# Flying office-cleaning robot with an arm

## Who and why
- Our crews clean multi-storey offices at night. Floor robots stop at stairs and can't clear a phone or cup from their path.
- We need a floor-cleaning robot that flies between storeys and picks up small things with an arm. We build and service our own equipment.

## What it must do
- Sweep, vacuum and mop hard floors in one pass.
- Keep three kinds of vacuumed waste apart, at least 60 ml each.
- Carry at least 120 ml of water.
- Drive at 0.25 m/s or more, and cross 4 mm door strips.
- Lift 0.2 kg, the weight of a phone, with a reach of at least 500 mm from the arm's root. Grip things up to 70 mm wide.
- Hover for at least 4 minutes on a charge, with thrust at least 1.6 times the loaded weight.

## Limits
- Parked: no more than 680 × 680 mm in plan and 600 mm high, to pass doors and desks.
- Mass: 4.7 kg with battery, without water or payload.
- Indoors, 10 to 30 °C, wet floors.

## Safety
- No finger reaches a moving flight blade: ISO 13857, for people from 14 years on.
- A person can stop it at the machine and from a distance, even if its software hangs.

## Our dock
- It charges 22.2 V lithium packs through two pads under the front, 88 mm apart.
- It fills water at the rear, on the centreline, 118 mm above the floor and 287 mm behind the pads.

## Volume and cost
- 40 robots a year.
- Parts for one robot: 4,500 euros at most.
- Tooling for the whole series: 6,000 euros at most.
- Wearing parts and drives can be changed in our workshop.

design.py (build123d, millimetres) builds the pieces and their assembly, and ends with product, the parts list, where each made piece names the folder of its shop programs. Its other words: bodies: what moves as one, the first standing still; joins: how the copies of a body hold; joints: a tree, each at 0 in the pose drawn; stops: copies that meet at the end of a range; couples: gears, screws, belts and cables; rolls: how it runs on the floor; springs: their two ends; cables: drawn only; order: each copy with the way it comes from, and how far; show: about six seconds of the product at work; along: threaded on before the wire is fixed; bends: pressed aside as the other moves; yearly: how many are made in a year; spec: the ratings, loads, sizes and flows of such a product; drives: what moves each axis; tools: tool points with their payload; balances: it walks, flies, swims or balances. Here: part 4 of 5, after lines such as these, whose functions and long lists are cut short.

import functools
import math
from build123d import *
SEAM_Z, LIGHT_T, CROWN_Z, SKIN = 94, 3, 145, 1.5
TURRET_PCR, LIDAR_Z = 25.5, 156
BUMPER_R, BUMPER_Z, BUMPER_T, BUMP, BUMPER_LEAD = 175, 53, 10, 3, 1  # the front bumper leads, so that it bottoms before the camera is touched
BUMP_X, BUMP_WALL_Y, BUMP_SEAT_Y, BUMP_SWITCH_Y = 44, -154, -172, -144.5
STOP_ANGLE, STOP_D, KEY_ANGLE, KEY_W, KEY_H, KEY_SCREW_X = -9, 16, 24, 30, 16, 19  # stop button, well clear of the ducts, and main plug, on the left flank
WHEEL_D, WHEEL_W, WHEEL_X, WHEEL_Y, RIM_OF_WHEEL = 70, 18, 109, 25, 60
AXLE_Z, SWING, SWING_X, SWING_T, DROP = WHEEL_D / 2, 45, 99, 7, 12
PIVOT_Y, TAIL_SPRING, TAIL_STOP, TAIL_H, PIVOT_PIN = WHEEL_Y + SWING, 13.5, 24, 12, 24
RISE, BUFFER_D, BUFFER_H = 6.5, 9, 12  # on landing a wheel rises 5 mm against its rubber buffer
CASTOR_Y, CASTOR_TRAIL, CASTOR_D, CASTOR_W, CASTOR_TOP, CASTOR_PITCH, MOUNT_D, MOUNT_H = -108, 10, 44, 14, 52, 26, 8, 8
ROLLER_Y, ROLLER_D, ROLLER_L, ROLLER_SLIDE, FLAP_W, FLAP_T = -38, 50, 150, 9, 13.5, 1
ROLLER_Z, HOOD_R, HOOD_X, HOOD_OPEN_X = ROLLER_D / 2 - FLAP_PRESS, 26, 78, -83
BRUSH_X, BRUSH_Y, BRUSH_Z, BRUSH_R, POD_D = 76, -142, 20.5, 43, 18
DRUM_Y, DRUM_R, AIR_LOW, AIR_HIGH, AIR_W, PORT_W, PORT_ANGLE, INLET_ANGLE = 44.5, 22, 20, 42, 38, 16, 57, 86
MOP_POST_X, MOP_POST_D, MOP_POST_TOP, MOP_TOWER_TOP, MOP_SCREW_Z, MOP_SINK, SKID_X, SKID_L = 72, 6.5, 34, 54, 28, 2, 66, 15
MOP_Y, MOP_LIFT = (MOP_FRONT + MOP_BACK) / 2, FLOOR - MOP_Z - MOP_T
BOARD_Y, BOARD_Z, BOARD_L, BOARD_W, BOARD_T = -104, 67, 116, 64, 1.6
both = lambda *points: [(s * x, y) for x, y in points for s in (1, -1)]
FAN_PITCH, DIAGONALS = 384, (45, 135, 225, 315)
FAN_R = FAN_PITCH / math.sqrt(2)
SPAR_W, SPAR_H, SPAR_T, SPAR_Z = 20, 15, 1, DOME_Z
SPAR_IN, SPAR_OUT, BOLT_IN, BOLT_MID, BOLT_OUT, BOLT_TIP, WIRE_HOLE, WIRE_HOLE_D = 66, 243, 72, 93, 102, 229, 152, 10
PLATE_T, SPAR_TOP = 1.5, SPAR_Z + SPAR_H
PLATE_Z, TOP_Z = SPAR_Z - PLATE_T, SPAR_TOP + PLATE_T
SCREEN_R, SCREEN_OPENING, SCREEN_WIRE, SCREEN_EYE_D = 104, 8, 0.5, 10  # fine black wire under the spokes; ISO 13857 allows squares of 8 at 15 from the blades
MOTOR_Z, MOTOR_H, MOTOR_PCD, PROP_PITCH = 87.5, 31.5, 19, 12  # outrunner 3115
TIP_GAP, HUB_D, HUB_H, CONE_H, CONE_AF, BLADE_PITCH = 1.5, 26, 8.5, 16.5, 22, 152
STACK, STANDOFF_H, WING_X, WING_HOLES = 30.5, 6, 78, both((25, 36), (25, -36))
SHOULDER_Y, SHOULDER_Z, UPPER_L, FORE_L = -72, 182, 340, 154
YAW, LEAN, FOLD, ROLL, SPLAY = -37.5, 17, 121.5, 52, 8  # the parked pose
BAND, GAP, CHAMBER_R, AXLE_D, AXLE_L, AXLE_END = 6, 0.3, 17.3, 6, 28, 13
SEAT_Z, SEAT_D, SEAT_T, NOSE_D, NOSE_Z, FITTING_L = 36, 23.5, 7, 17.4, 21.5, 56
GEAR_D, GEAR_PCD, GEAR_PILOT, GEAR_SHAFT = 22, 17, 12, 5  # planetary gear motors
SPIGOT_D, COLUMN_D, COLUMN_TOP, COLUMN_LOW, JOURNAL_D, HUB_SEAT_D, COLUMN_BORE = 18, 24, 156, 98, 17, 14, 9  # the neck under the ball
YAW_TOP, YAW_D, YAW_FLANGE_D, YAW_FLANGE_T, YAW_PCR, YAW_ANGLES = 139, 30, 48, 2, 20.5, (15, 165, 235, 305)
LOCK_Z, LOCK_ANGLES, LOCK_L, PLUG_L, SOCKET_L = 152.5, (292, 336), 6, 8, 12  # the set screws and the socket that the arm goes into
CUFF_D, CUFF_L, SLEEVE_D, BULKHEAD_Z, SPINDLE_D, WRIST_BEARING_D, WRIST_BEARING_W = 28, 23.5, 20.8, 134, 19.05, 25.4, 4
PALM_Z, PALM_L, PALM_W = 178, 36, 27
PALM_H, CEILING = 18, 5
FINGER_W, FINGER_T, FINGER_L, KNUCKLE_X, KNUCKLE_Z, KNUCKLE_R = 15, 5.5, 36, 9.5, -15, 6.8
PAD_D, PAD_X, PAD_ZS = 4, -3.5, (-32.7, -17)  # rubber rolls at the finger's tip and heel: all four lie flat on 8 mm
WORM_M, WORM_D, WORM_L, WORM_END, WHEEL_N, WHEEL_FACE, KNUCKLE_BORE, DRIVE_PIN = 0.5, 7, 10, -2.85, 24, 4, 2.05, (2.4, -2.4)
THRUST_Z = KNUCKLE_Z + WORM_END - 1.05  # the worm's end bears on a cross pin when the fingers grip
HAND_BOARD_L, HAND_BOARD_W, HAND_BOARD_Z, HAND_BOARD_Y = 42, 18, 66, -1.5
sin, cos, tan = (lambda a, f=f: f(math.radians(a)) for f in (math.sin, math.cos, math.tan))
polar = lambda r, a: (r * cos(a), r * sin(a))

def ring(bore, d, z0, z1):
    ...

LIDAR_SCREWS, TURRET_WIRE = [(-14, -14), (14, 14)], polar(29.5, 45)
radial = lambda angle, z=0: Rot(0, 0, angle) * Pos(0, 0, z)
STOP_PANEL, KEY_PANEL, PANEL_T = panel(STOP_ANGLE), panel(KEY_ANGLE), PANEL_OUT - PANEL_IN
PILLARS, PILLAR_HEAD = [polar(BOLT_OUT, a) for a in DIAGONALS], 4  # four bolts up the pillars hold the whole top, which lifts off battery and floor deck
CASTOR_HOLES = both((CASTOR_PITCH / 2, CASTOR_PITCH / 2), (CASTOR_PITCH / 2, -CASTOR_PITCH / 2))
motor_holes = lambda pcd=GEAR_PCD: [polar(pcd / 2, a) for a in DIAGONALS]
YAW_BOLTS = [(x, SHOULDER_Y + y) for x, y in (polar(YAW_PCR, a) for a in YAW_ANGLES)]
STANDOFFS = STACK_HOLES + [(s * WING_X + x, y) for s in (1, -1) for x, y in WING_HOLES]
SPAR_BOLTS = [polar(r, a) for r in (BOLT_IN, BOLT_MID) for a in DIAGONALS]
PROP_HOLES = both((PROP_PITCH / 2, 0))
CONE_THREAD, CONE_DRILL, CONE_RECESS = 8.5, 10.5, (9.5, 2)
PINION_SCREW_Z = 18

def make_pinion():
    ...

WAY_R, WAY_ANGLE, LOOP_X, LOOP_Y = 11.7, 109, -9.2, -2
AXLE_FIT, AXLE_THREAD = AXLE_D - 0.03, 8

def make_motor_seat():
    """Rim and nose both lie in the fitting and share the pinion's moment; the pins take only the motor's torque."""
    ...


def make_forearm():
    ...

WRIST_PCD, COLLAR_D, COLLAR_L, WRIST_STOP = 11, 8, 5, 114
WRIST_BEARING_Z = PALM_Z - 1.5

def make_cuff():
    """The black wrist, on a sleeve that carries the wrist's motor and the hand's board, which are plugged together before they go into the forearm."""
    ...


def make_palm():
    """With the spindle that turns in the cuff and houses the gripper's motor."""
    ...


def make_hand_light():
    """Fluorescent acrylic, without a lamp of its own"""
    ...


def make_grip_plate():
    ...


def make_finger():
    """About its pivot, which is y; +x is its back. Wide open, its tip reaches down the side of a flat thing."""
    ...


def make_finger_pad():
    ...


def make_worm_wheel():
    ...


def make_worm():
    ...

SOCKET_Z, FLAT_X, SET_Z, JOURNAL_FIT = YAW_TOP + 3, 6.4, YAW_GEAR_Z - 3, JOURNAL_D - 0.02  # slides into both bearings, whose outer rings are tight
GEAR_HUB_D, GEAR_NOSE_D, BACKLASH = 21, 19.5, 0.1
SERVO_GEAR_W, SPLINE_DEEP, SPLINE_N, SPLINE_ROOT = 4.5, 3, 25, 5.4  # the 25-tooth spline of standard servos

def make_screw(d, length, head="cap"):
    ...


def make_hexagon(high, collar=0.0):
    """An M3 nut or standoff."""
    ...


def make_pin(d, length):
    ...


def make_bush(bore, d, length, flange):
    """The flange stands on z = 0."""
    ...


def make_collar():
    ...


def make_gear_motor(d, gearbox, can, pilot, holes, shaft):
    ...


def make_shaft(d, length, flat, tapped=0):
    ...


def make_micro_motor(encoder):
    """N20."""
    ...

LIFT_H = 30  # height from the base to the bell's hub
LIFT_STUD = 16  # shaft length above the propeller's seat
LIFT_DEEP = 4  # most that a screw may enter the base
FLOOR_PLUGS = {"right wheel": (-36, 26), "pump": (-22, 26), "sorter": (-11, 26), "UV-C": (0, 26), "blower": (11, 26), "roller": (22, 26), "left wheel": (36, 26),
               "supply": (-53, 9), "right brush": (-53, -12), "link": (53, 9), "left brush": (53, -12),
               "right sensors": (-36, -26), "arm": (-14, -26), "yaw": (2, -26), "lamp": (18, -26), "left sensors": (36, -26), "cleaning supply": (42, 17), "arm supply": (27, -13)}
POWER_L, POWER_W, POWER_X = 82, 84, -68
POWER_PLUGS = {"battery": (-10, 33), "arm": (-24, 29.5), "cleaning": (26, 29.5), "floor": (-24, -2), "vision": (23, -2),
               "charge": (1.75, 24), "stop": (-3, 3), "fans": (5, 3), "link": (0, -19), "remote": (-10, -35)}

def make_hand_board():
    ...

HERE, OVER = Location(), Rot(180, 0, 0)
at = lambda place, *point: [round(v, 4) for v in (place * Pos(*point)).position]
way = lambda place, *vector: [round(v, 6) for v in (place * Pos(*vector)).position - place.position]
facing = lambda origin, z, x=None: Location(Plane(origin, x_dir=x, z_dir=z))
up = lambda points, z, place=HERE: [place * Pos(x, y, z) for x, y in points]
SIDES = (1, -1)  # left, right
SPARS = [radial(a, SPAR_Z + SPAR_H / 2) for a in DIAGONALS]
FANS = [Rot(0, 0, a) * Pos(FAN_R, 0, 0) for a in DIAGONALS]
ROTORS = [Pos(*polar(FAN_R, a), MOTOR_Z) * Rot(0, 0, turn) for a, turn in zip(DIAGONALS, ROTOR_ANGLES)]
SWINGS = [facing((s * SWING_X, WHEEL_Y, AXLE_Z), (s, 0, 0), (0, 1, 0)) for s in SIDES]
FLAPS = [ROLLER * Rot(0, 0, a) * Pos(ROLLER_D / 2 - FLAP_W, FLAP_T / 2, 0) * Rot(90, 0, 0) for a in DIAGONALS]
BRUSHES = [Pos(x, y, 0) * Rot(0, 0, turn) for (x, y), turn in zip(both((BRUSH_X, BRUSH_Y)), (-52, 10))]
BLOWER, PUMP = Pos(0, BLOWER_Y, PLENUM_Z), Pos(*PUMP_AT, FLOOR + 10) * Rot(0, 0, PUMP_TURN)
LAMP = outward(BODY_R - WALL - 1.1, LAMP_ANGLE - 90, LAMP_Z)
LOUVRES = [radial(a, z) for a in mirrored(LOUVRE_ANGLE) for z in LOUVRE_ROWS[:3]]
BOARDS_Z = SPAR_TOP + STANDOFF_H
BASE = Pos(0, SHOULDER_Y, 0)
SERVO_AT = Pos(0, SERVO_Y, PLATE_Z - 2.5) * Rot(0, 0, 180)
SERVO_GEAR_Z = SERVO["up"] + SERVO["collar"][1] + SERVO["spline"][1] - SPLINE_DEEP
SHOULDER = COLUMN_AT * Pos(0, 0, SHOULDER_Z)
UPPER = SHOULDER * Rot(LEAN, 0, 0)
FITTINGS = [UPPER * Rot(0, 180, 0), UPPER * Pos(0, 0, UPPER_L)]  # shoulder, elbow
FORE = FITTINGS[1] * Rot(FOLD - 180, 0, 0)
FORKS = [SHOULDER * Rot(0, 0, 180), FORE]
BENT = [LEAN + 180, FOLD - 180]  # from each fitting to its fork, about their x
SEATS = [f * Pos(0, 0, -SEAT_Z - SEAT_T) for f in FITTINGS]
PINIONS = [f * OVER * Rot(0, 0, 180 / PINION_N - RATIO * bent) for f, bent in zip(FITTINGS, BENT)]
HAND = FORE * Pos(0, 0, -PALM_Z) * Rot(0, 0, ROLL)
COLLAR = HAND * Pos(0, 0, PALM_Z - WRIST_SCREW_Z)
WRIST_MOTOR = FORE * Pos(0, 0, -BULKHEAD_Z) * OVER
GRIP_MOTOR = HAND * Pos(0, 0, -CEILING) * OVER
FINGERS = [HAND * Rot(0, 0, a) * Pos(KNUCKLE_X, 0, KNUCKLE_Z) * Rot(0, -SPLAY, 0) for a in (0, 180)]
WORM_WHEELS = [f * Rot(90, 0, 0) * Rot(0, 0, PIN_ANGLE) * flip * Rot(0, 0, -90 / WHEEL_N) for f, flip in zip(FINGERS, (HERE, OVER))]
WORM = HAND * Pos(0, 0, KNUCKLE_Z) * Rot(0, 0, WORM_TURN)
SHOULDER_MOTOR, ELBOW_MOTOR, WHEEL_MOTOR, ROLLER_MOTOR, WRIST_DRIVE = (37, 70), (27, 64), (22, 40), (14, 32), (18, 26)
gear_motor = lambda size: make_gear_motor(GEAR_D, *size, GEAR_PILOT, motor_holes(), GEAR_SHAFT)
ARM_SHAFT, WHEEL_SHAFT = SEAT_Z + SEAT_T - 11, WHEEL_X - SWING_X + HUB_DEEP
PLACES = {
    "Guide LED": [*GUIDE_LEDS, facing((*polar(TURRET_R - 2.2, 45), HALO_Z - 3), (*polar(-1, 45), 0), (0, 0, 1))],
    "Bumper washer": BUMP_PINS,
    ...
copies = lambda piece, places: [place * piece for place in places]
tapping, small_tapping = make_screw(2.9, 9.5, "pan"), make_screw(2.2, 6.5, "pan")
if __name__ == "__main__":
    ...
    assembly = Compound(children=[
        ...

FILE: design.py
        *copies(make_bush(AXLE_D, 8, 6, 12), PLACES["Joint bush"]),  # Joint bush
        *copies(make_pinion(), PINIONS),  # Pinion
        *copies(make_motor_seat(), SEATS),  # Motor seat
        *copies(make_bush(GEAR_SHAFT, 7, 5, 11), PLACES["Shaft bush"]),  # Shaft bush
        *copies(make_pin(3, 6), PLACES["Seat pin"]),  # Seat pin
        SEATS[0] * gear_motor(SHOULDER_MOTOR),  # Shoulder motor-1
        PINIONS[0] * Pos(0, 0, SEAT_Z + SEAT_T) * OVER * make_shaft(GEAR_SHAFT, ARM_SHAFT, 10),  # Shoulder motor shaft-1
        SEATS[1] * gear_motor(ELBOW_MOTOR),  # Elbow motor-1
        PINIONS[1] * Pos(0, 0, SEAT_Z + SEAT_T) * OVER * make_shaft(GEAR_SHAFT, ARM_SHAFT, 10),  # Elbow motor shaft-1
        FORE * make_forearm(),  # Forearm-1
        FORE * facing((0, HAND_BOARD_Y + 1, -HAND_BOARD_Z), (0, -1, 0), (1, 0, 0)) * make_hand_board(),  # Hand board-1
        FORE * make_cuff(),  # Cuff-1
        WRIST_MOTOR * make_gear_motor(16, *WRIST_DRIVE, 7, both((WRIST_PCD / 2, 0)), 3),  # Wrist motor-1
        HAND * Pos(0, 0, PALM_Z - BULKHEAD_Z) * OVER * make_shaft(3, 12, 9),  # Wrist motor shaft-1
        FORE * Pos(0, 0, -WRIST_BEARING_Z) * ring(22.3, WRIST_BEARING_D, 0, WRIST_BEARING_W),  # Wrist bearing outer ring-1
        FORE * Pos(0, 0, -WRIST_BEARING_Z) * ring(SPINDLE_D, 22.2, 0, WRIST_BEARING_W),  # Wrist bearing inner ring-1
        HAND * make_palm(),  # Palm-1
        COLLAR * make_collar(),  # Wrist collar-1
        HAND * facing((0, -12, THRUST_Z), (0, 1, 0)) * make_pin(2, 24),  # Thrust pin-1
        *copies(make_hand_light(), [HAND * Rot(0, 0, a) * Pos(0, 0, -LIGHT_T - 1) for a in (0, 180)]),  # Hand light
        GRIP_MOTOR * make_micro_motor(True),  # Grip motor-1
        WORM * Pos(0, 0, -KNUCKLE_Z - CEILING) * OVER * make_shaft(3, 10, 8),  # Grip motor shaft-1
        GRIP_MOTOR * make_grip_plate(),  # Grip plate-1
        WORM * make_worm(),  # Worm-1
        *copies(make_worm_wheel(), WORM_WHEELS),  # Worm wheel
        *copies(make_finger(), FINGERS),  # Finger
        *copies(make_finger_pad(), [f * facing((PAD_X, 0, z), (0, 1, 0)) for f in FINGERS for z in PAD_ZS]),  # Finger pad
        *copies(make_pin(2, 26), [f * facing((0, -13, 0), (0, 1, 0)) for f in FINGERS]),  # Knuckle pin
        *copies(make_pin(2, 14), [f * facing((DRIVE_PIN[0], -7, DRIVE_PIN[1]), (0, 1, 0)) for f in FINGERS]),  # Drive pin
        *copies(tapping, PLACES["Shell screw"]),  # Shell screw
        *copies(tapping, PLACES["Housing screw"]),  # Housing screw
        *copies(ring(3, 4, -4, 0), PLACES["Guard insert"]),  # Guard insert
        *copies(make_screw(3, 6, "button"), PLACES["Door screw"]),  # Door screw
        *copies(make_screw(2.2, 9.5, "pan"), PLACES["Mop screw"]),  # Mop screw
        *copies(make_screw(2.2, 9.5, "pan"), PLACES["Plate screw"]),  # Plate screw
        *copies(make_screw(3, 12, "button"), PLACES["Propeller screw"]),  # Propeller screw
        *copies(tapping, PLACES["Unit screw"]),  # Unit screw
        *copies(small_tapping, PLACES["Small screw"]),  # Small screw
        *copies(make_screw(2.2, 13, "pan"), PLACES["Guard screw"]),  # Guard screw
        *copies(make_screw(2.2, 9.5, "pan"), PLACES["Turret screw"]),  # Turret screw
        *copies(make_screw(2.2, 9.5, "pan"), PLACES["Sorter screw"]),  # Sorter screw
        *copies(make_screw(2.5, 6), PLACES["LiDAR screw"]),  # LiDAR screw
        *copies(make_screw(2, 10), PLACES["Gear motor screw"]),  # Gear motor screw
        *copies(make_screw(2, 6), PLACES["Roller motor screw"]),  # Roller motor screw
        *copies(make_screw(2, 5), PLACES["Wrist motor screw"]),  # Wrist motor screw
        *copies(make_screw(1.6, 3), PLACES["Micro motor screw"]),  # Micro motor screw
        *copies(make_screw(3, 5), PLACES["Lift motor screw"]),  # Lift motor screw
        *copies(make_screw(3, 6, "button"), PLACES["Board screw"]),  # Board screw
        *copies(make_screw(3, 10, "button"), PLACES["Servo bolt"]),  # Servo bolt
        *copies(make_screw(3, 8, "button"), PLACES["Dome screw"]),  # Dome screw
        *copies(make_screw(3, 6, "button"), PLACES["Hub screw"]),  # Hub screw
        *copies(make_screw(3, 8, "button"), PLACES["Axle screw"]),  # Axle screw
        *copies(ring(3.2, 9, 0, 0.8), PLACES["Axle washer"]),  # Axle washer
        *copies(make_screw(3, 25), PLACES["Frame bolt"]),  # Frame bolt
        *copies(make_screw(3, 20, "button"), PLACES["Duct bolt"]),  # Duct bolt
        *copies(make_screw(3, LOCK_L, "set"), PLACES["Column screw"]),  # Column screw
        *copies(make_hexagon(2.4, 1.6), PLACES["Lock nut"]),  # Lock nut
        *copies(make_screw(3, 3, "set"), PLACES["Pinion set screw"]),  # Pinion set screw
        *copies(make_screw(3, 4, "set"), PLACES["Gear set screw"]),  # Gear set screw
        *copies(make_screw(3, 4, "set"), PLACES["Collar set screw"]),  # Collar set screw
        *copies(make_hexagon(CROWN_Z - SKIN - TOP_Z), up(SPAR_BOLTS[:4], TOP_Z)),  # Dome standoff
        *copies(ring(3, 4.2, 0, STANDOFF_H), up(STANDOFFS + PILLARS, SPAR_TOP)),  # Clinch standoff
        *copies(ring(3.2, 6, 0, SPAR_H), up(YAW_BOLTS, SPAR_Z)),  # Frame spacer
    ])

# ---- The product
WHITE, BLACK, CYAN, WATER = "white plastic", "black plastic", "#7fe3f5 plastic", "#c9d8da plastic"
made = lambda finish, material, *names, **more: {n: {"folder": n.lower().replace(" ", "_"), "material": material, "finish": finish, **more} for n in names}
unit = lambda name, finish, grams, material="ABS", **more: {"bought": name, "finish": finish, "material": material, "grams": grams, **more}
standard = lambda name, *names, finish="blackened steel": {n: {"bought": name, "finish": finish} for n in names}
PITCH = {1.6: 0.35, 2: 0.4, 2.5: 0.45, 3: 0.5, 5: 0.8, STOP_D: 1}
thread = lambda d, a, b, male=False: {"male": male, "d": d, "pitch": PITCH[d], "from": list(a), "to": list(b)}
tapped = lambda d, points, z0, z1: [thread(d, (x, y, z0), (x, y, z1)) for x, y in points]
of = lambda name, *numbers: [f"{name}-{n}" for n in numbers]
some = lambda name, first, last: of(name, *range(first, last + 1))
one = lambda *names: [f"{n}-1" for n in names]


def geared(name, label, grams, shaft_grams, holes, d=2, deep=4, shaft_threads=()):
    return {name: unit(label, "steel", grams, "steel", threads=tapped(d, holes, 0, -deep)), f"{name} shaft": unit(label, "steel", shaft_grams, "steel", threads=list(shaft_threads))}


LIFT_MOTOR, N20 = "brushless outrunner motor 3115, 1050 KV, 47 A continuous, 68 A for 10 s, shaft 5", "micro metal gear motor N20, high power, 12 V, 220 rpm, 0.04 N m"
YAW_SERVO, SORTER_SERVO = "serial bus servo, standard case, 12 V, 270 deg, magnetic encoder, 2 N m", "hobby servo micro 13 g, metal gears, potentiometer, 0.18 N m"
LIDAR, FAN, CASTOR = "360 degree LiDAR scanner with brushless motor and encoder, 12 m, 5 V 1 W", "brushless suction motor with blower, 12 V 24 W, 2.5 kPa", "swivel castor 44 mm with rubber tread and tapped plate"
THIN_BEARING, STOP = "thin section ball bearing 19.05 x 25.4 x 4, sealed", "emergency stop button 16 mm, 24 mm head, twist release, 1 NC"
PROPELLER = f"three-blade propeller 200 x {BLADE_PITCH}, moulded glass-filled nylon, balanced, for 22000 rpm, bore 5 and two screw holes, "
ARM_MOTOR = "planetary gear motor 22 mm, 12 V, {}, with spring brake, multi-turn absolute encoder and RS-485 driver, long shaft"
PIECES = {
    **made("white paint", "ABS", "Dome"), **made("#23272e plastic", "PC", "Cap"),
    **made("white paint", "PA12", "Left shell", "Right shell", "Duct shell", "Forearm", "Palm"),
    **made(BLACK, "PA12", "Base pan", "Bumper", "Front bumper", "Louvre", "Top louvre", "LiDAR stand", "Duct liner", "Drawer", "Roller guard",
           "Shoulder gear cap", "Shoulder cable cap", "Shoulder fitting", "Elbow fitting", "Elbow gear cap", "Elbow cable cap", "Cuff", "Finger", "Spar plug"),

    **made("grey plastic", "PA12", "Suction housing", "Sorting drum", "Roller", "Roller dog", "Wheel", "Mop carrier"), **made("black anodised", "aluminium 6061-T6", "Camera bezel", "Fan guard", "Motor plate", "Swing arm"),
    **made(BLACK, "acrylic", "Turret window", "Turret lid"), **made(WATER, "resin", "Water tank", "Tank floor"), **made("clear", "resin", "Waste bin"),
    **made(CYAN, "acrylic", "Light guide", "Hand light", "Turret light", "Camera light"), **made("light blue felt", "felt", "Mop pad"),
    **made("black rubber", "rubber NBR", "Finger pad", "Roller flap", "Side brush", "Rear lip", "Side lip", "Landing buffer"),
    **made("black foam", "foam", "Battery pad", "Side pad", "Filter gasket", "Inlet seal", "Mouth seal"),
    **made("nickel", "brass C260", "Charging contact"), **made("stainless steel", "stainless steel 304", "Grip plate"),
    **made("aluminium", "aluminium 6061-T6", "Lower plate", "Upper plate", "Motor seat", "Yaw housing"),
    **made("white paint", "aluminium 6061-T6", "Spar", "Upper arm tube"),
    **made("white paint", "aluminium 6061-T6", "Spinner", threads=tapped(5, [(0, 0)], CONE_RECESS[1], CONE_THREAD)),
    **made("black anodised", "aluminium 7075-T6", "Yaw column", threads=[thread(3, *((*polar(d / 2, a), LOCK_Z) for d in (COLUMN_D, SPIGOT_D))) for a in LOCK_ANGLES]),
    **made("aluminium", "aluminium 7075-T6", "Column gear", threads=[thread(3, (GEAR_HUB_D / 2, 0, SET_Z), (HUB_SEAT_D / 2, 0, SET_Z))]),
    **made("stainless steel", "stainless steel 303", "Joint axle", threads=[thread(3, (0, 0, s * AXLE_L / 2), (0, 0, s * (AXLE_L / 2 - AXLE_THREAD))) for s in SIDES]),
    **made("brass", "brass C360", "Servo gear", "Worm wheel"),
    **made("green", "FR4", "Floor board", "Power board", "Hand board"),
    **made("stainless steel", "stainless steel 304", "Bumper spring", "Mop spring"), **made("zinc steel", "spring steel", "Wheel spring"),
    "Lift motor base": unit(LIFT_MOTOR, "black anodised", 16, "aluminium 7075", threads=tapped(3, [polar(MOTOR_PCD / 2, a) for a in (0, 180, 90, 270)], 0, LIFT_DEEP)),
    "Lift motor windings": unit(LIFT_MOTOR, "copper", 47.9, "copper on silicon steel"),
    "Lift motor bell": unit(LIFT_MOTOR, "black anodised", 50.2, "aluminium and steel", threads=[thread(5, (0, 0, MOTOR_H), (0, 0, MOTOR_H + LIFT_STUD), True), *tapped(3, PROP_HOLES, MOTOR_H, LIFT_H - 2.5)]),
    "Left rotor": unit(PROPELLER + "anticlockwise", BLACK, 20, "PA6-GF30"), "Right rotor": unit(PROPELLER + "clockwise", BLACK, 20, "PA6-GF30"),
    "Fan screen": unit(f"welded wire mesh, opening {SCREEN_OPENING}, wire {SCREEN_WIRE}, blackened stainless steel, cut to a disc of {2 * SCREEN_R}", "blackened steel", 12, "stainless steel 304"),
    "Speed controller": unit("brushless speed controller, 6S, 80 A, current limit, DShot", BLACK, 16),
    "Battery": unit("lithium polymer battery 6S 22.2 V 8 Ah, 35 C, with 280 A protection, balancer and thermistor, 8 mm bullet plugs", "blue plastic", 1040),
    "Main socket": unit("panel socket for a battery loop key, two 8 mm copper poles with louvred contacts, 200 A, 280 A for 10 s", BLACK, 22, "PA6"), "Main plug": unit("anti-spark battery loop key, two 8 mm copper poles, 200 A, 280 A for 10 s", "red plastic", 17, "PA6"),
    "Fan switch": unit("solid-state power switch and distributor, 6S, 280 A, soft start, enable input, four switched outlets and one unswitched", "black anodised", 56, "aluminium"),
    "Stop button": unit(STOP, "red plastic", 16, "PA6", threads=[thread(STOP_D, (0, 0, 0), (0, 0, -13), True)]), "Stop button nut": unit("panel nut M16 x 1", BLACK, 1, "PA6", threads=tapped(STOP_D, [(0, 0)], 0, 3)),
    "Stop receiver": unit("radio stop receiver with latching relay contact, 5 V 0.2 W", BLACK, 3),
    **geared("Shoulder motor", ARM_MOTOR.format("560:1, 15 rpm, 1.8 N m"), 155, 5, motor_holes()),
    **geared("Elbow motor", ARM_MOTOR.format("370:1, 22 rpm, 0.7 N m"), 115, 5, motor_holes()),
    **geared("Wheel motor", "planetary gear motor 22 mm, 12 V, 90 rpm, 0.35 N m, ball bearings, encoder, shaft 5 f7", 85, 3.5, motor_holes(), shaft_threads=tapped(3, [(0, 0)], WHEEL_SHAFT, WHEEL_SHAFT - 8)),
    **geared("Roller motor", "planetary gear motor 22 mm, 12 V, 1100 rpm, 0.05 N m", 65, 2.6, motor_holes()),
    **geared("Wrist motor", "planetary gear motor 16 mm, 12 V, 18 rpm, 0.3 N m, encoder", 32, 0.8, both((WRIST_PCD / 2, 0))),
    **geared("Grip motor", N20 + ", encoder", 10.5, 0.7, both((4.5, 0)), 1.6, 2.2), **geared("Brush motor", N20, 9, 0.7, both((4.5, 0)), 1.6, 2.2),
    "Yaw servo": unit(YAW_SERVO, BLACK, 58), "Yaw servo output": unit(YAW_SERVO, "brass", 1.3, "brass", threads=tapped(3, [(0, 0)], SERVO_GEAR_Z + SPLINE_DEEP, SERVO_GEAR_Z + SPLINE_DEEP - 6)),
    "Sorter servo": unit(SORTER_SERVO, BLACK, 12), "Sorter servo output": unit(SORTER_SERVO, "brass", 1, "brass"),
    "LiDAR base": unit(LIDAR, BLACK, 27, threads=tapped(2.5, LIDAR_SCREWS, 0, 5)), "LiDAR head": unit(LIDAR, BLACK, 18),
    "Blower": unit(FAN, BLACK, 70), "Blower impeller": unit(FAN, WHITE, 15),
    "Castor plate": unit(CASTOR, "aluminium", 11, "aluminium", threads=tapped(3, CASTOR_HOLES, 4, 0)), "Castor fork": unit(CASTOR, BLACK, 10, "PA6"), "Castor wheel": unit(CASTOR, "grey plastic", 15, "PA6"),
    "Castor mount": unit("rubber buffer mount 8 x 8 M3, stud 4 mm and tapped hole", "black rubber", 1.5, "rubber", threads=[thread(3, (0, 0, 0), (0, 0, -4), True), *tapped(3, [(0, 0)], MOUNT_H, MOUNT_H - 4)]),
    "Tyre": unit("rubber tyre 70 x 18 for a 60 mm rim", "black rubber", 19, "rubber"),
    "Pump": unit("micro diaphragm water pump 12 V 1 W, 50 ml/min, with check valve", WHITE, 22),
    "Fill valve": unit("silicone duckbill fill valve, 10 mm", "clear", 1, "silicone"),
    "HEPA filter": unit("HEPA H13 panel filter 121 x 76 x 10, pleats along the short side, ABS frame with one cut corner", WHITE, 21), "Scent cartridge": unit("scent cartridge 16 x 20", "light green plastic", 3, "PP"),
    "UV-C lamp": unit("UV-C LED bar 275 nm, 12 V 3 W, quartz window", "#7a4fd0 plastic", 14, "aluminium"),
    "Camera": unit("wide-angle USB camera module with LED ring, 5 V 1 W", BLACK, 12), "Camera window": unit("tinted glass window 28 x 1.5", "#0c0d10 plastic", 2.3, "glass"),
    "Rim sensor": unit("time-of-flight range sensor with white cover, I2C, 3.3 V", WHITE, 1.5), "Cliff sensor": unit("infrared cliff sensor, I2C, 3.3 V", BLACK, 1.5), "Landing sensor": unit("optical flow and range sensor, 5 V", BLACK, 2),
    "Bumper switch": unit("optical proximity switch, 3.3 V", BLACK, 0.5), "Drop switch": unit("optical proximity switch, 3.3 V", BLACK, 0.5),
    "Guide LED": unit("side-emitting cyan LED module, 5 V 0.3 W", CYAN, 0.3), "Status lamp": {"bought": "LED 5", "finish": "red plastic"},
    "Flight controller": unit("flight controller 30.5 mm with damped IMU and barometer, 5 V 1 W", "blue plastic", 10, "FR4"),
    "Vision computer": unit("single-board vision computer with heat sink and Wi-Fi, 5 V 10 W", "green", 65, "FR4"),
    "Crown gear": unit("bevel gear module 1, 30 teeth, bore 6, two pin holes, hardened", "blackened steel", 15, "steel C45"),
    "Pinion": unit("bevel gear module 1, 15 teeth, D bore 5, hardened", "blackened steel", 7, "steel C45", threads=[thread(3, (5.5, 0, PINION_SCREW_Z), (2, 0, PINION_SCREW_Z))]),
    "Worm": unit("worm module 0.5, one start, 8 x 10, D bore 3", "steel", 2.4, "steel C45"),
    "Wrist collar": unit("shaft collar 3 x 8 x 5, tapped M3", "zinc steel", 1.5, "steel", threads=[thread(3, (COLLAR_D / 2, 0, 0), (1.5, 0, 0))]), "Thrust pin": unit("hardened dowel pin 2 x 24, ISO 8734", "steel", 0.6, "bearing steel 100Cr6"),
    "Joint bush": unit("flanged plain bush 6 x 8 x 6, flange 12, plastic", "dark grey plastic", 0.3, "PA6"), "Shaft bush": unit("flanged plain bush 5 x 7 x 5, flange 11, plastic", "dark grey plastic", 0.22, "PA6"),
    **standard("BEARING 6803", "Yaw bearing outer ring", "Yaw bearing inner ring", finish="steel"), **standard("BEARING 685", "Wheel bearing outer ring", "Wheel bearing inner ring", finish="steel"),
    "Wrist bearing outer ring": unit(THIN_BEARING, "steel", 2.2, "steel"), "Wrist bearing inner ring": unit(THIN_BEARING, "steel", 1.8, "steel"),
    "Dome standoff": unit("hexagon standoff M3 x 30, female-female, aluminium", "aluminium", 1.6, "aluminium", threads=tapped(3, [(0, 0)], 0, 12) + tapped(3, [(0, 0)], 30, 18)),
    "Arm socket": unit("round blind-mate socket 9 mm, four poles, 3 A", BLACK, 1.2, "PA6"), "Arm plug": unit("round blind-mate plug 9 mm, four poles, 3 A", BLACK, 1, "PA6"),
    "Frame spacer": unit("aluminium round spacer M3 x 15, plain, outside 6", "aluminium", 0.8, "aluminium"),
    "Bumper washer": unit("large washer M2.5, ISO 7093", "zinc steel", 0.3, "steel"), "Axle washer": unit("large washer M3, ISO 7093", "blackened steel", 0.35, "steel"),
    **standard("TAPPING 2.9x9.5", "Shell screw", "Housing screw", "Unit screw"), **standard("TAPPING 2.2x6.5", "Small screw"), **standard("TAPPING 2.2x9.5", "Mop screw", "Plate screw", "Turret screw", "Sorter screw"),
    **standard("TAPPING 2.2x13", "Guard screw"), **standard("ISO7380 M3x12", "Propeller screw"), **standard("INSERT M3x4", "Guard insert", finish="brass"),
    **standard("ISO4762 M2.5x6", "LiDAR screw"), **standard("ISO4762 M2x10", "Gear motor screw"), **standard("ISO4762 M2x6", "Roller motor screw"), **standard("ISO4762 M2x5", "Wrist motor screw"), **standard("ISO4762 M1.6x3", "Micro motor screw"),
    **standard("ISO4762 M3x5", "Lift motor screw"), **standard("ISO7380 M3x6", "Board screw", "Hub screw", "Door screw"), **standard("ISO7380 M3x8", "Dome screw", "Axle screw"), **standard("ISO4762 M3x25", "Frame bolt"),
    **standard("ISO7380 M3x20", "Duct bolt", finish="white paint"), **standard("ISO7380 M3x10", "Servo bolt"), **standard("ISO4026 M3x6", "Column screw"), **standard("ISO4026 M3x3", "Pinion set screw"), **standard("ISO4026 M3x4", "Gear set screw", "Collar set screw"),
    **standard("ISO10511 M3", "Lock nut", finish="zinc steel"), **standard("STANDOFF M3x6", "Clinch standoff", finish="zinc steel"),
    **{name: {"bought": f"ISO2338 {size}"} for name, size in {"Roller pin": "5x16", "Swing pin": "4x24", "Crown pin": "3x8", "Seat pin": "3x6", "Knuckle pin": "2x26", "Drive pin": "2x14"}.items()},
}

HANDS, CORNERS, BALLS = ("left", "right"), ("rear left", "rear right", "front right", "front left"), ("shoulder", "elbow")
ROTOR_COPIES = ["Left rotor-1", "Right rotor-1", "Left rotor-2", "Right rotor-2"]
fork = lambda k: [*one(f"{BALLS[k - 1].title()} gear cap", f"{BALLS[k - 1].title()} cable cap"), *(f"{n}-{k}" for n in ("Crown gear", "Joint axle", "Axle washer")), *some("Crown pin", 2 * k - 1, 2 * k), *some("Axle screw", 2 * k - 1, 2 * k)]
BODIES = {
    "frame": ["Base pan-1"],
    "bumper": ["Front bumper-1", *of("Bumper washer", 1, 2), *of("Small screw", 1, 2)],
    **{f"{c} rotor": [f"Lift motor bell-{k}", ROTOR_COPIES[k - 1], f"Spinner-{k}", *some("Propeller screw", 2 * k - 1, 2 * k)] for k, c in enumerate(CORNERS, 1)},
    **{f"{h} swing arm": [f"Swing arm-{k}", f"Wheel motor-{k}", f"Wheel bearing outer ring-{k}", *some("Gear motor screw", 4 * k - 3, 4 * k)] for k, h in enumerate(HANDS, 1)},
    **{f"{h} wheel": [f"{n}-{k}" for n in ("Wheel", "Tyre", "Wheel motor shaft", "Wheel bearing inner ring", "Hub screw")] for k, h in enumerate(HANDS, 1)},
    **{f"{h} brush": [f"Side brush-{k}", f"Brush motor shaft-{k}"] for k, h in enumerate(HANDS, 1)},
    "castor fork": one("Castor fork"), "castor wheel": one("Castor wheel"), "roller": [*one("Roller", "Roller pin", "Roller dog", "Roller motor shaft"), *some("Roller flap", 1, 4)],
    "sorter": one("Sorting drum", "Sorter servo output"), "impeller": one("Blower impeller"), "scanner": one("LiDAR head"), "mop": one("Mop carrier", "Mop pad"),
    "column": [*one("Yaw column", "Column gear", "Gear set screw", "Arm socket", "Arm plug"), *of("Column screw", 1, 2), *of("Yaw bearing inner ring", 1, 2), *fork(1)],
    "servo gear": [*one("Servo gear", "Yaw servo output"), "Hub screw-3"],
    "upper arm": [*one("Upper arm tube", "Shoulder fitting", "Elbow fitting", "Shoulder motor", "Elbow motor"), *of("Motor seat", 1, 2), *of("Shaft bush", 1, 2), *some("Joint bush", 1, 4), *some("Seat pin", 1, 4), *some("Gear motor screw", 9, 16)],
    **{f"{b} pinion": [f"Pinion-{k}", f"Pinion set screw-{k}", f"{b.title()} motor shaft-1"] for k, b in enumerate(BALLS, 1)},
    "forearm": [*one("Forearm", "Hand board", "Cuff", "Wrist motor", "Wrist bearing outer ring"), *of("Wrist motor screw", 1, 2), *fork(2)],
    "hand": [*one("Palm", "Wrist motor shaft", "Wrist bearing inner ring", "Grip motor", "Grip plate", "Wrist collar", "Collar set screw", "Thrust pin"), *of("Hand light", 1, 2), *of("Knuckle pin", 1, 2), *of("Small screw", 3, 4), *of("Micro motor screw", 5, 6)],
    "worm": one("Worm", "Grip motor shaft"),
    **{f"{h} finger": [*(f"{n}-{k}" for n in ("Finger", "Worm wheel", "Drive pin")), *some("Finger pad", 2 * k - 1, 2 * k)] for k, h in enumerate(HANDS, 1)},
}

joined = lambda how, base, *others: [[o, base, how] for o in others]
SHELLS = one("Left shell", "Right shell")
JOINS = [  # every screw in a metal thread goes in with a thread lock that is safe on plastics
    *joined("glue", "Base pan-1", *of("Cliff sensor", 1, 2), *of("Charging contact", 1, 2), *of("Drop switch", 1, 2), *of("Landing buffer", 1, 2), *one("Landing sensor", "UV-C lamp")),
    *joined("press", "Base pan-1", *some("Guard insert", 1, 4)), *(["Drawer-1", shell, "snap"] for shell in SHELLS), ["Main plug-1", "Main socket-1", "press"],
    *joined("glue", "Suction housing-1", "Mouth seal-1", *some("Side pad", 1, 6)), ["Inlet seal-1", "Drawer-1", "glue"], ["Tank floor-1", "Water tank-1", "glue"],
    *(j for k in (1, 2, 3, 4) for j in joined("glue", f"Fan screen-{k}", f"Fan guard-{k}", f"Duct shell-{k}")),  # the wires are bedded in toughened epoxy along spokes, ring and lip; the three lift off as one
    ["Fan switch-1", "Lower plate-1", "glue"], ["Stop receiver-1", "Upper plate-1", "glue"],
    *(j for k, shell in enumerate(SHELLS, 1) for j in joined("glue", shell, f"Light guide-{k}", f"Bumper-{k}", f"Bumper switch-{k}", "Camera bezel-1", *some("Cliff sensor", 2 * k + 1, 2 * k + 2), *some("Louvre", 3 * k - 2, 3 * k), *some("Rim sensor", 2 * k - 1, 2 * k))),
    *([f"Guide LED-{k}", f"Light guide-{k}", "glue"] for k in (1, 2)), ["Status lamp-1", SHELLS[0], "glue"],
    *joined("glue", "Dome-1", *of("Top louvre", 1, 2)), *joined("glue", "Turret window-1", "Turret light-1", "Guide LED-3"),
    ["Turret lid-1", "Turret window-1", "glue"],  # a ring of peelable tape, since the turret's screws lie under the lid
    *joined("glue", "Camera bezel-1", *one("Camera", "Camera light", "Camera window")),
    ["Fill valve-1", "Water tank-1", "press"], ["Scent cartridge-1", "Suction housing-1", "snap"], ["Sorting drum-1", "Sorter servo output-1", "glue"], ["Filter gasket-1", "HEPA filter-1", "glue"],
    ["Mop pad-1", "Mop carrier-1", "glue"],  # hook-and-loop tape
    *joined("glue", "Roller-1", "Roller pin-1", *some("Roller flap", 1, 4)), *joined("glue", "Roller guard-1", "Shaft bush-3", "Rear lip-1", *of("Side lip", 1, 2)), ["Roller dog-1", "Roller motor shaft-1", "glue"],
    *(j for k in (1, 2) for j in ([f"Wheel bearing outer ring-{k}", f"Swing arm-{k}", "glue"], [f"Wheel bearing inner ring-{k}", f"Wheel motor shaft-{k}", "glue"])),  # the inner ring with a retaining compound of medium strength, which lets go for service
    *(j for k in (1, 2) for j in ([f"Side brush-{k}", f"Brush motor shaft-{k}", "press"], [f"Tyre-{k}", f"Wheel-{k}", "glue"], [f"Battery pad-{k}", "Lower plate-1", "glue"])),
    *joined("press", "Upper plate-1", *some("Clinch standoff", 1, 16)), *([f"Speed controller-{k}", f"Spar-{k}", "glue"] for k in (1, 2, 3, 4)),
    *joined("press", "Yaw housing-1", *of("Yaw bearing outer ring", 1, 2)), *joined("glue", "Yaw column-1", "Arm socket-1", *of("Yaw bearing inner ring", 1, 2)),  # retaining compound
    *joined("glue", "Arm plug-1", *one("Shoulder gear cap", "Shoulder cable cap")), ["Hand board-1", "Cuff-1", "glue"],
    *joined("glue", "Upper arm tube-1", *one("Shoulder fitting", "Elbow fitting")), *joined("glue", "Forearm-1", *one("Elbow gear cap", "Elbow cable cap", "Cuff")),  # a heat-release adhesive, so that motors and board come out for service
    *(j for k, b in enumerate(BALLS, 1) for j in (*joined("glue", f"{b.title()} fitting-1", f"Motor seat-{k}", *some("Joint bush", 2 * k - 1, 2 * k)), *joined("press", f"Motor seat-{k}", f"Shaft bush-{k}", *some("Seat pin", 2 * k - 1, 2 * k)),
                                                  *joined("glue", f"{b.title()} gear cap-1", *some("Crown pin", 2 * k - 1, 2 * k)), *joined("press", f"Crown gear-{k}", *some("Crown pin", 2 * k - 1, 2 * k)))),
    ["Wrist bearing outer ring-1", "Cuff-1", "glue"], ["Worm-1", "Grip motor shaft-1", "glue"],  # both set in place: the bearing true to the wrist's shaft, the worm against its pin
    *joined("glue", "Palm-1", *one("Wrist bearing inner ring", "Wrist collar", "Thrust pin"), *of("Knuckle pin", 1, 2), *of("Hand light", 1, 2)),
    *(j for k in (1, 2) for j in (*joined("glue", f"Finger-{k}", f"Drive pin-{k}", *some("Finger pad", 2 * k - 1, 2 * k)), [f"Drive pin-{k}", f"Worm wheel-{k}", "press"])),
]

X, Y, Z = (1, 0, 0), (0, 1, 0), (0, 0, 1)
hinge = lambda name, on, moves, place, axis=Z, **more: {"name": name, "type": "hinge", "on": on, "moves": moves, "at": at(place, 0, 0, 0), "axis": way(place, *axis), **more}
OPEN, SHUT = 87, -7  # the fingers' angles: 80 mm open, and tip on tip
JOINTS = [
    *(hinge(f"{c} fan", "frame", f"{c} rotor", r) for c, r in zip(CORNERS, ROTORS)),
    *(hinge(f"{h} drop", "frame", f"{h} swing arm", Pos(s * SWING_X, PIVOT_Y, AXLE_Z), X, range=[-RISE, DROP], lifted=True) for h, s in zip(HANDS, SIDES)),
    *(hinge(f"{h} wheel", f"{h} swing arm", f"{h} wheel", Pos(s * (WHEEL_X + WHEEL_W / 2), WHEEL_Y, AXLE_Z), X) for h, s in zip(HANDS, SIDES)),
    hinge("castor swivel", "frame", "castor fork", Pos(0, CASTOR_Y, CASTOR_TOP - 2)), hinge("castor roll", "castor fork", "castor wheel", Pos(0, CASTOR_Y + CASTOR_TRAIL, CASTOR_D / 2), X),
    *(hinge(f"{h} brush", "frame", f"{h} brush", b * Pos(0, 0, BRUSH_Z)) for h, b in zip(HANDS, BRUSHES)),
    hinge("roller", "frame", "roller", Pos(0, ROLLER_Y, ROLLER_Z), X), hinge("sorter", "frame", "sorter", Pos(0, DRUM_Y, AIR_HIGH), range=[-PORT_ANGLE, PORT_ANGLE]),
    hinge("suction", "frame", "impeller", BLOWER * Pos(0, 0, 19)), hinge("lidar", "frame", "scanner", Pos(0, 0, LIDAR_Z + 15)),
    {"name": "bumper", "type": "slide", "on": "frame", "moves": "bumper", "at": [0, BUMP_WALL_Y, BUMPER_Z], "axis": Y, "range": [0, BUMP]},
    {"name": "mop", "type": "slide", "on": "frame", "moves": "mop", "at": [0, MOP_Y, MOP_SCREW_Z], "axis": Z, "range": [-MOP_SINK, MOP_LIFT], "lifted": True},
    hinge("yaw", "frame", "column", BASE * Pos(0, 0, YAW_TOP), range=[-90 - YAW, 90 - YAW]), hinge("yaw servo", "frame", "servo gear", SERVO_AT * Pos(0, 0, SERVO_GEAR_Z)),
    hinge("shoulder", "column", "upper arm", SHOULDER, X, range=[-90 - LEAN, 90 - LEAN]),  # the joint's own range; backward, the controller stops it short of cap and turret
    hinge("elbow", "upper arm", "forearm", FORE, X, range=[-90 - FOLD, 150 - FOLD]),
    *(hinge(f"{b} motor", "upper arm", f"{b} pinion", p * Pos(0, 0, PINION_SCREW_Z)) for b, p in zip(BALLS, PINIONS)),
    hinge("wrist", "forearm", "hand", HAND, range=[-90 - ROLL, 90 - ROLL]),
    hinge("grip", "hand", "worm", WORM, range=[WHEEL_N * (a - SPLAY) for a in (SHUT, OPEN)]), *(hinge(f"{h} finger", "hand", f"{h} finger", f, (0, -1, 0)) for h, f in zip(HANDS, FINGERS)),
]
drive = lambda joint, fixed, moving, rated, peak, speed, brake=False: {"joint": joint, "by": [fixed, moving], "rated": rated, "peak": peak, "speed": speed, "brake": brake}
motor = lambda name, k=1: (f"{name}-{k}", f"{name} shaft-{k}")
DRIVES = [
    *(drive(f"{c} fan", f"Lift motor windings-{k}", f"Lift motor bell-{k}", 0.4, 0.58, 108000) for k, c in enumerate(CORNERS, 1)),
    *(drive(f"{h} wheel", *motor("Wheel motor", k), 0.35, 0.9, 490) for k, h in enumerate(HANDS, 1)),
    *(drive(f"{h} brush", *motor("Brush motor", k), 0.04, 0.15, 1100) for k, h in enumerate(HANDS, 1)),
    drive("roller", *motor("Roller motor"), 0.05, 0.15, 6000), drive("sorter", "Sorter servo-1", "Sorter servo output-1", 0.06, 0.18, 400),
    drive("suction", "Blower-1", "Blower impeller-1", 0.01, 0.02, 96000), drive("lidar", "LiDAR base-1", "LiDAR head-1", 0.002, 0.005, 3600),
    drive("yaw", "Yaw servo-1", "Yaw servo output-1", 0.7, 1.9, 60), drive("shoulder", *motor("Shoulder motor"), 3.3, 5.2, 45, True), drive("elbow", *motor("Elbow motor"), 1.3, 2.6, 60, True),
    drive("wrist", *motor("Wrist motor"), 0.3, 0.6, 90), drive("grip", *motor("Grip motor"), 0.04, 0.11, 1320),
]

# Assembly
UP, DOWN = [0, 0, 1], [0, 0, -1]
put = lambda copies, side=UP, travel=60, **more: {"put": [copies] if isinstance(copies, str) else list(copies), "from": list(side), "travel": travel, **more}
group = lambda name, *steps: {"group": name, "steps": list(steps)}
first = lambda *copies: {"put": list(copies)}
scaled = lambda side, length: [v * length for v in side]


def drive_in(name, first=1, last=None, travel=28, sense=1):
    """Steps for small parts, each along its own axis."""
    ways = {}
    for k in range(first, (last or len(PLACES[name])) + 1):
        ways.setdefault(tuple(round(v, 5) + 0.0 for v in way(PLACES[name][k - 1], 0, 0, sense)), []).append(f"{name}-{k}")
    return [put(copies, side, travel) for side, copies in ways.items()]


def wheel_steps(k):
    out = way(SWINGS[k - 1], *Z)
    return [group(f"wheel {k}", first(f"Wheel-{k}"), put(f"Tyre-{k}", out, 25)),
            group(f"wheel module {k}", first(f"Swing arm-{k}"), put(motor("Wheel motor", k), scaled(out, -1), 30), *drive_in("Gear motor screw", 4 * k - 3, 4 * k),
                  put([f"Wheel bearing {n} ring-{k}" for n in ("outer", "inner")], out, 20), put(f"@wheel {k}", out, 25), *drive_in("Hub screw", k, k)),
            put(f"Wheel spring-{k}"), put(f"@wheel module {k}", UP, 100), put(f"Swing pin-{k}", out, 60), *drive_in("Unit screw", 10 + k, 10 + k)]


def joint_steps(k):
    """The drive goes into the fitting; the caps come in aslant, over the fitting's neck, and the axle follows."""
    name, f = BALLS[k - 1].title(), FITTINGS[k - 1]
    rise, lean = ((32, 0), (38, 30))[k - 1]
    aslant = lambda s: way(f, s * cos(rise), -sin(rise) * sin(lean), sin(rise) * cos(lean))
    back = way(f, 0, 0, -1)
    return [group(f"drive {k}", first(f"Motor seat-{k}"), *drive_in("Shaft bush", k, k), put(motor(f"{name} motor"), back, 40), *drive_in("Gear motor screw", 5 + 4 * k, 8 + 4 * k), put(f"Pinion-{k}", way(f, *Z), 20), *drive_in("Pinion set screw", k, k, 8)),
            group(f"crown {k}", first(f"{name} gear cap-1"), put(some("Crown pin", 2 * k - 1, 2 * k), way(f, -1, 0, 0), 20), put(f"Crown gear-{k}", way(f, -1, 0, 0), 20)),
            group(BALLS[k - 1], first(f"{name} fitting-1"), *drive_in("Joint bush", 2 * k - 1, 2 * k, 20), put(f"@drive {k}", back, 55), *drive_in("Seat pin", 2 * k - 1, 2 * k, 10),
                  put(f"@crown {k}", aslant(1), 40), put(f"{name} cable cap-1", aslant(-1), 40),
                  put(f"Joint axle-{k}", way(f, -1, 0, 0), 40), *drive_in("Axle washer", k, k), *drive_in("Axle screw", 2 * k - 1, 2 * k), *([put("Arm plug-1", DOWN, 20)] if k == 1 else []))]


def fan_steps(k):
    return [group(f"lift motor {k}", first(f"Motor plate-{k}"), put([f"Lift motor {n}-{k}" for n in ("base", "windings", "bell")]), *drive_in("Lift motor screw", 4 * k - 3, 4 * k)),
            group(f"fan {k}", first(f"Duct liner-{k}"), put(f"@lift motor {k}", DOWN), *drive_in("Plate screw", 4 * k - 3, 4 * k)),
            group(f"guard {k}", first(f"Duct shell-{k}"), put(f"Fan screen-{k}", DOWN, 70), put(f"Fan guard-{k}")),
            put(f"@fan {k}", way(FANS[k - 1], *X), 120), *drive_in("Duct bolt", k, k), *drive_in("Lock nut", 4 + k, 4 + k),
            put(ROTOR_COPIES[k - 1]), *drive_in("Propeller screw", 2 * k - 1, 2 * k), put(f"Spinner-{k}"), put(f"@guard {k}", UP, 70), *drive_in("Guard screw", 4 * k - 3, 4 * k)]


FRONT, TO_TIPS = [0, -1, 0], way(FORE, 0, 0, -1)
ORDER = [
    first("Base pan-1"), put([*of("Cliff sensor", 1, 2), *of("Drop switch", 1, 2), *of("Landing buffer", 1, 2), *one("Landing sensor", "UV-C lamp")]), put(of("Charging contact", 1, 2), DOWN), *drive_in("Guard insert"),
    group("castor", first(*one("Castor plate", "Castor fork", "Castor wheel")), put(some("Castor mount", 1, 4))), put("@castor", DOWN, 70), *drive_in("Board screw", 13, 16), put("Pump-1"), *drive_in("Unit screw", 5, 6),
    put(of("Mop spring", 1, 2), DOWN), put("Mop carrier-1", DOWN), *drive_in("Mop screw"),
    group("left shell", first("Left shell-1"), *drive_in("Rim sensor", 1, 2, 12, -1), put(of("Cliff sensor", 3, 4), UP, 20), put("Status lamp-1", way(LAMP, 0, 0, -1), 15),
          put("Stop button-1", way(STOP_PANEL, *Z), 35), put("Stop button nut-1", way(STOP_PANEL, 0, 0, -1), 25), put("Main socket-1", way(KEY_PANEL, 0, 0, -1), 25), *drive_in("Small screw", 5, 6)),
    group("right shell", first("Right shell-1"), *drive_in("Rim sensor", 3, 4, 12, -1), put(of("Cliff sensor", 5, 6), UP, 20)),
    *wheel_steps(1), *wheel_steps(2), put("@left shell", UP, 100), put("@right shell", UP, 100), *drive_in("Shell screw"),
    *(put(f"Bumper-{k}", (s, 0, 0), 60) for k, s in enumerate(SIDES, 1)),
    put(of("Bumper spring", 1, 2), FRONT, 25), put("Front bumper-1", FRONT, 40), *drive_in("Bumper washer", travel=10), *drive_in("Small screw", 1, 2, 10), put(of("Bumper switch", 1, 2)),
    *(put(some("Louvre", 3 * k - 2, 3 * k), way(LOUVRES[3 * k - 1], *X), 20) for k in (1, 2)),
    group("camera", first("Camera bezel-1"), put("Camera-1", Y, 20), put("Camera window-1", FRONT, 10), put("Camera light-1", FRONT, 10)), put("@camera", FRONT, 30),
    put([*motor("Brush motor", 1)], UP, 100), put([*motor("Brush motor", 2)], UP, 100), *drive_in("Micro motor screw", 1, 4), put(of("Side brush", 1, 2), DOWN, 20),
    group("suction", first("Suction housing-1"), put(motor("Roller motor"), X, 30), *drive_in("Roller motor screw", travel=10), put("Roller dog-1", (-1, 0, 0), 15), put(one("Sorter servo", "Sorter servo output")), *drive_in("Sorter screw"), put("Sorting drum-1", DOWN),
          put(one("Blower", "Blower impeller")), *drive_in("Unit screw", 1, 2), put("Scent cartridge-1"), put("Mouth seal-1", Y, 15), put(some("Side pad", 1, 6), UP, 20)),
    put("@suction", UP, 110), *drive_in("Housing screw"),
    group("tank", first("Water tank-1"), put("Tank floor-1", DOWN, 10), put("Fill valve-1", Y, 15)), put("@tank", UP, 80), *drive_in("Unit screw", 3, 4),
    put("Floor board-1"), *drive_in("Unit screw", 7, 10), put("Battery-1", UP, 80), put(of("Light guide", 1, 2)), *drive_in("Guide LED", 1, 2, 8),
    group("yaw unit", first("Yaw housing-1"), put(["Yaw bearing outer ring-1", "Yaw bearing inner ring-1"], DOWN, 15), put(["Yaw bearing outer ring-2", "Yaw bearing inner ring-2"], UP, 15), put("Yaw column-1"), put("Arm socket-1", UP, 50), put("Column gear-1", DOWN, 25), *drive_in("Gear set screw")),
    *(group(f"spar {k}", first(f"Spar-{k}"), put(f"Spar plug-{k}", way(SPARS[k - 1], -1, 0, 0), 50), put(f"Speed controller-{k}")) for k in (1, 2, 3, 4)),
    group("upper plate", first("Upper plate-1"), put(some("Clinch standoff", 1, 16), DOWN, 10), put("Stop receiver-1")),
    group("airframe", first("Lower plate-1"), put(of("Battery pad", 1, 2), DOWN), put("Fan switch-1"), put(one("Yaw servo", "Yaw servo output"), DOWN), *drive_in("Servo bolt"), *drive_in("Lock nut", 9, 12), put("Servo gear-1"), *drive_in("Hub screw", 3, 3),
          *(put(f"@spar {k}") for k in (1, 2, 3, 4)), put(some("Frame spacer", 1, 4)), put("@upper plate"), put(some("Dome standoff", 1, 4)), *drive_in("Frame bolt", 1, 8), *drive_in("Lock nut", 13, 16), put("@yaw unit"), *drive_in("Frame bolt", 9, 12), *drive_in("Lock nut", 1, 4),
          put(one("Flight controller", "Power board", "Vision computer")), *drive_in("Board screw", 1, 12)),
    put("@airframe", UP, 90), *drive_in("Frame bolt", 13, 16, 115),
    group("dome", first("Dome-1"), *(put(f"Top louvre-{k}", way(LOUVRES[3 * k - 1], *X), 15) for k in (1, 2))), put("@dome", UP, 90),
    group("scanner", first("LiDAR stand-1"), put(one("LiDAR base", "LiDAR head")), *drive_in("LiDAR screw")), put("@scanner"), *drive_in("Dome screw"), put("Cap-1", UP, 70),
    group("turret", first("Turret window-1"), put("Turret light-1"), *drive_in("Guide LED", 3, 3, 8)), put("@turret"), *drive_in("Turret screw"), put("Turret lid-1"),
    group("grip drive", first(*motor("Grip motor")), put("Grip plate-1", TO_TIPS, 20), *drive_in("Micro motor screw", 5, 6), put("Worm-1", TO_TIPS, 20)),
    *(group(f"finger {k}", first(f"Finger-{k}"), put(f"Worm wheel-{k}", way(f, -1, 0, 1), 15), put(f"Drive pin-{k}", way(f, *Y), 20), put(some("Finger pad", 2 * k - 1, 2 * k), way(f, *Y), 20)) for k, f in enumerate(FINGERS, 1)),
    group("hand", first("Palm-1"), put("@grip drive", TO_TIPS, 55), *drive_in("Small screw", 3, 4), *({"put": [f"@finger {k}"], "path": [way(HAND, 1.5 * s, 0, 0), scaled(TO_TIPS, 20)]} for k, s in enumerate(SIDES, 1)),
          put([*of("Knuckle pin", 1, 2), "Thrust pin-1"], way(HAND, *Y), 30), put("Wrist collar-1", way(HAND, *Z), 10), *(put(f"Hand light-{k}", way(HAND, 0, s, 0), 10) for k, s in enumerate(SIDES, 1))),
    group("wrist", first("Cuff-1"), put(motor("Wrist motor"), scaled(TO_TIPS, -1), 90), *drive_in("Wrist motor screw", travel=50), put("Hand board-1", scaled(TO_TIPS, -1), 35),
          put(one("Wrist bearing outer ring", "Wrist bearing inner ring"), TO_TIPS, 10), put("@hand", TO_TIPS, 45), *drive_in("Collar set screw", travel=12)),
    group("forearm", first("Forearm-1"), put("@wrist", TO_TIPS, 120)), *joint_steps(1), *joint_steps(2),
    group("arm", first("Upper arm tube-1"), put("@shoulder", way(UPPER, 0, 0, -1), 120), put("@elbow", way(UPPER, *Z), 120), put("@forearm", TO_TIPS, 40)), put("@arm", UP, 30), *drive_in("Column screw"),
    *(step for k in (1, 2, 3, 4) for step in fan_steps(k)),
    group("roller", first("Roller-1"), *(put(f"Roller flap-{k}", way(f, *X), 10) for k, f in enumerate(FLAPS, 1))),
    group("roller unit", first("Roller guard-1"), *drive_in("Shaft bush", 3, 3, 10), put("Rear lip-1", DOWN), put(of("Side lip", 1, 2), DOWN), put("@roller"), put("Roller pin-1", (-1, 0, 0), 20)),
    {"put": ["@roller unit"], "path": [[-ROLLER_SLIDE + 0.3, 0, 0], [0, 0, -60]]}, *drive_in("Door screw"),
    group("filter", first("HEPA filter-1"), put("Filter gasket-1", DOWN)),
    group("drawer", first("Drawer-1"), put("Inlet seal-1", FRONT, 15), *(put(f"Waste bin-{k}") for k in (1, 2, 3)), put("@filter")), put("@drawer", Y, 120),
    put("Mop pad-1", DOWN), put("Main plug-1", way(KEY_PANEL, *Z), 20),  # the battery is connected last
]


def lead(d, cores, *route, turn=180, twist=0):
    """Cores of diameter d side by side, from corner to corner, bent at a little over three diameters. A body's name holds for the corners after it.
    turn lays the cores on their pins at the start, and twist turns them on the longest leg."""
    body, corners = "frame", []
    for item in route:
        if isinstance(item, str):
            body = item
        else:
            corners.append((body, Vector(*item)))
    spread = 0.52 * d / sin(180 / len(cores)) if len(cores) > 1 else 0
    legs = [(b - a).normalized() for (_, a), (_, b) in zip(corners, corners[1:])]
    side = Plane(z_dir=legs[0], origin=(0, 0, 0)).x_dir
    through = [(*corners[0], legs[0], side)]
    for (body, corner), before, after in zip(corners[1:], legs, legs[1:]):
        back = (3.2 * d + spread) * tan(before.get_angle(after) / 2)
        through.append((body, corner - before * back, before, side))
        side = side - (before + after) * (side.dot(after) / (1 + before.dot(after)))
        through.append((body, corner + after * back, after, side))
    through.append((*corners[-1], legs[-1], side))
    through = [p for p, q in zip(through, through[1:]) if (p[1] - q[1]).length > 0.5] + through[-1:]
    longest = max(range(1, len(through)), key=lambda i: (through[i][1] - through[i - 1][1]).length)
    beside = lambda w, u, a: (u * cos(a) + w.cross(u) * sin(a)) * spread
    return [{"d": d, "finish": finish, "through": [[b, [round(v, 3) for v in p + beside(w, u, turn + twist * (i >= longest) + 360 * k / len(cores))], [round(v, 4) for v in w]] for i, (b, p, w, u) in enumerate(through)]} for k, finish in enumerate(cores)]

def joint_loop(k, fork_body):
    """From the channel of a ball's cable cap round the hub, out through the fitting, and along the motor to its back."""
    fitting, start, r = FITTINGS[k], (270 + BENT[k]) % 360 - 45, WAY_R * sin(WAY_ANGLE)
    n, back = math.ceil(start / 45), -SEAT_Z - SEAT_T - sum((SHOULDER_MOTOR, ELBOW_MOTOR)[k])
    round_hub = [at(fitting, LOOP_X if j else LOOP_X + 3.2, *polar(r / cos(start / n / 2), start * (j + 0.5) / n)) for j in range(n)]
    along = [(WAY_R, -4), (WAY_R, -23), (13, -32), (13, back - 8), (-1, back - 8), (-1, back)]
    return [fork_body, at(FORKS[k], LOOP_X, LOOP_Y, -13.5), "upper arm", *round_hub[::-1], *(at(fitting, *polar(out, WAY_ANGLE), z) for out, z in along)]


RED, DARK, GREY, HOSE = ["red rubber"], ["black rubber"], ["grey rubber"], ["clear"]  # a grey lead has several cores in one jacket
PAIR = RED + DARK  # signal wires run in the red and black pair's way and are not drawn
floor_plug = lambda name, up_to, off=0: [(FLOOR_PLUGS[name][0] + off, BOARD_Y + FLOOR_PLUGS[name][1], z) for z in (BOARD_Z + BOARD_T, up_to)]
power_plug = lambda name, up_to, off=0: [(POWER_X + POWER_PLUGS[name][0], POWER_PLUGS[name][1] + off, z) for z in (BOARDS_Z + BOARD_T, up_to)]
flight_plug = lambda x, y, up_to: [(x, y, BOARDS_Z + BOARD_T + 3), (x, y, up_to)]
into = lambda place, x, y, z, length: [at(place, x, y, z + length), at(place, x, y, z)]  # the last leg, down the z of a place
out_of = lambda *end: into(*end)[::-1]
flipped = lambda route, sx, sy=1: [p if isinstance(p, str) else (sx * p[0], sy * p[1], p[2]) for p in route]
CONTROLLERS = [radial(a, SPAR_TOP) * facing((110, 0, 4), (-1, 0, 0), (0, 1, 0)) for a in DIAGONALS]  # their inner ends

# Rails
#   22.2 V, 75 A in hover, 240 A for 10 s at the fans' peak: battery (6S 8 Ah, 280 A, own protection), main plug (280 A for 10 s), fan switch (280 A), in AWG 6. Each speed controller has AWG 10, for 60 A.
#   These leads and the phases (AWG 14) are thin-wall ETFE wire for 150 C.
#   No fuse lies in a fan's path, as in any multicopter. The switch's unswitched outlet feeds the power board (AWG 16, 10 A at most), where each converter has its own fuse.
#   Three rails of 12 V, 5 A, to the floor board: cleaning (blower and roller, 4.6 A at peak), arm (bus and yaw servo, 4.5 A) and floor (wheels, brushes, pump, lamp and logic, 4.4 A). Each thin lead has a fuse there.
#   5 V, 3 A: flight controller, vision computer and stop receiver. On the floor board 5 V, 1 A for the sorter servo, and 3.3 V for logic, encoders and sensors. Charge: two contacts, 3 A fuse and diode.
#   Stop: the button and the radio receiver's contact lie in series; either shuts the fan switch and all three 12 V rails, through gates and without software. The main plug parts the battery from everything.
#   The flight controller enables the fans by a line of their own, so that they are dead in floor mode. The UV-C lamp is wired through both drop switches, and is dark unless both wheels stand on the floor.
# Motors, with driver and cable. Shoulder and elbow have spring brakes, which their drivers lift, and absolute encoders; the gripper's worm locks itself, and the wrist homes on its stops.
#   Four lift motors: an 80 A speed controller on each spar, limited to 18000 rpm and to 66 A in the motor, three phases through the spar; DShot from the flight controller. The phases' plugs in the spar are not drawn
#   Two wheel motors and encoders: TB6612 on the floor board, six-core leads. Roller, two side brushes, suction, pump and UV-C lamp: a MOSFET and a two-core lead each.
#   Sorter servo (pulse) and yaw servo (serial): own drivers, three-core leads from the floor board.
#   Shoulder and elbow motors: own drivers on the arm's four-core bus (12 V, RS-485), which passes the plug in the column and runs on to the hand board.
#   Wrist and grip motors and encoders: TB6612 on the hand board, six-core leads.
# Sensors: bumper, cliff, rim and drop sensors in one chain a side, to the floor board. Camera (USB) and LiDAR (serial): vision computer. Landing sensor and lights: flight controller.
BUS_Z, POLE_X, KEY_BACK = SPAR_Z + 7, 7.5, KEY_PANEL * Pos(0, 0, -20) * OVER  # the heavy leads lie between the frame's plates
MOTOR_BACKS = SEAT_Z + SEAT_T + sum(SHOULDER_MOTOR), UPPER_L - SEAT_Z - SEAT_T - sum(ELBOW_MOTOR)
SLACK = [(*polar(9, 60 * k - 90), MOTOR_BACKS[0] + 13 + 1.6 * k) for k in range(19)]  # lets the two motors be plugged together outside the tube
PHASES = [(142, 0, SPAR_TOP + 3), (148, 0, SPAR_TOP + 3), (WIRE_HOLE + 5, 1, BUS_Z), (200, 6, BUS_Z + 0.5), (SPAR_OUT + 2.4, 5.8, BUS_Z + 0.5), (SPAR_OUT + 4.4, 3.8, MOTOR_Z + 2), (FAN_R - 12, 1, MOTOR_Z + 2)]
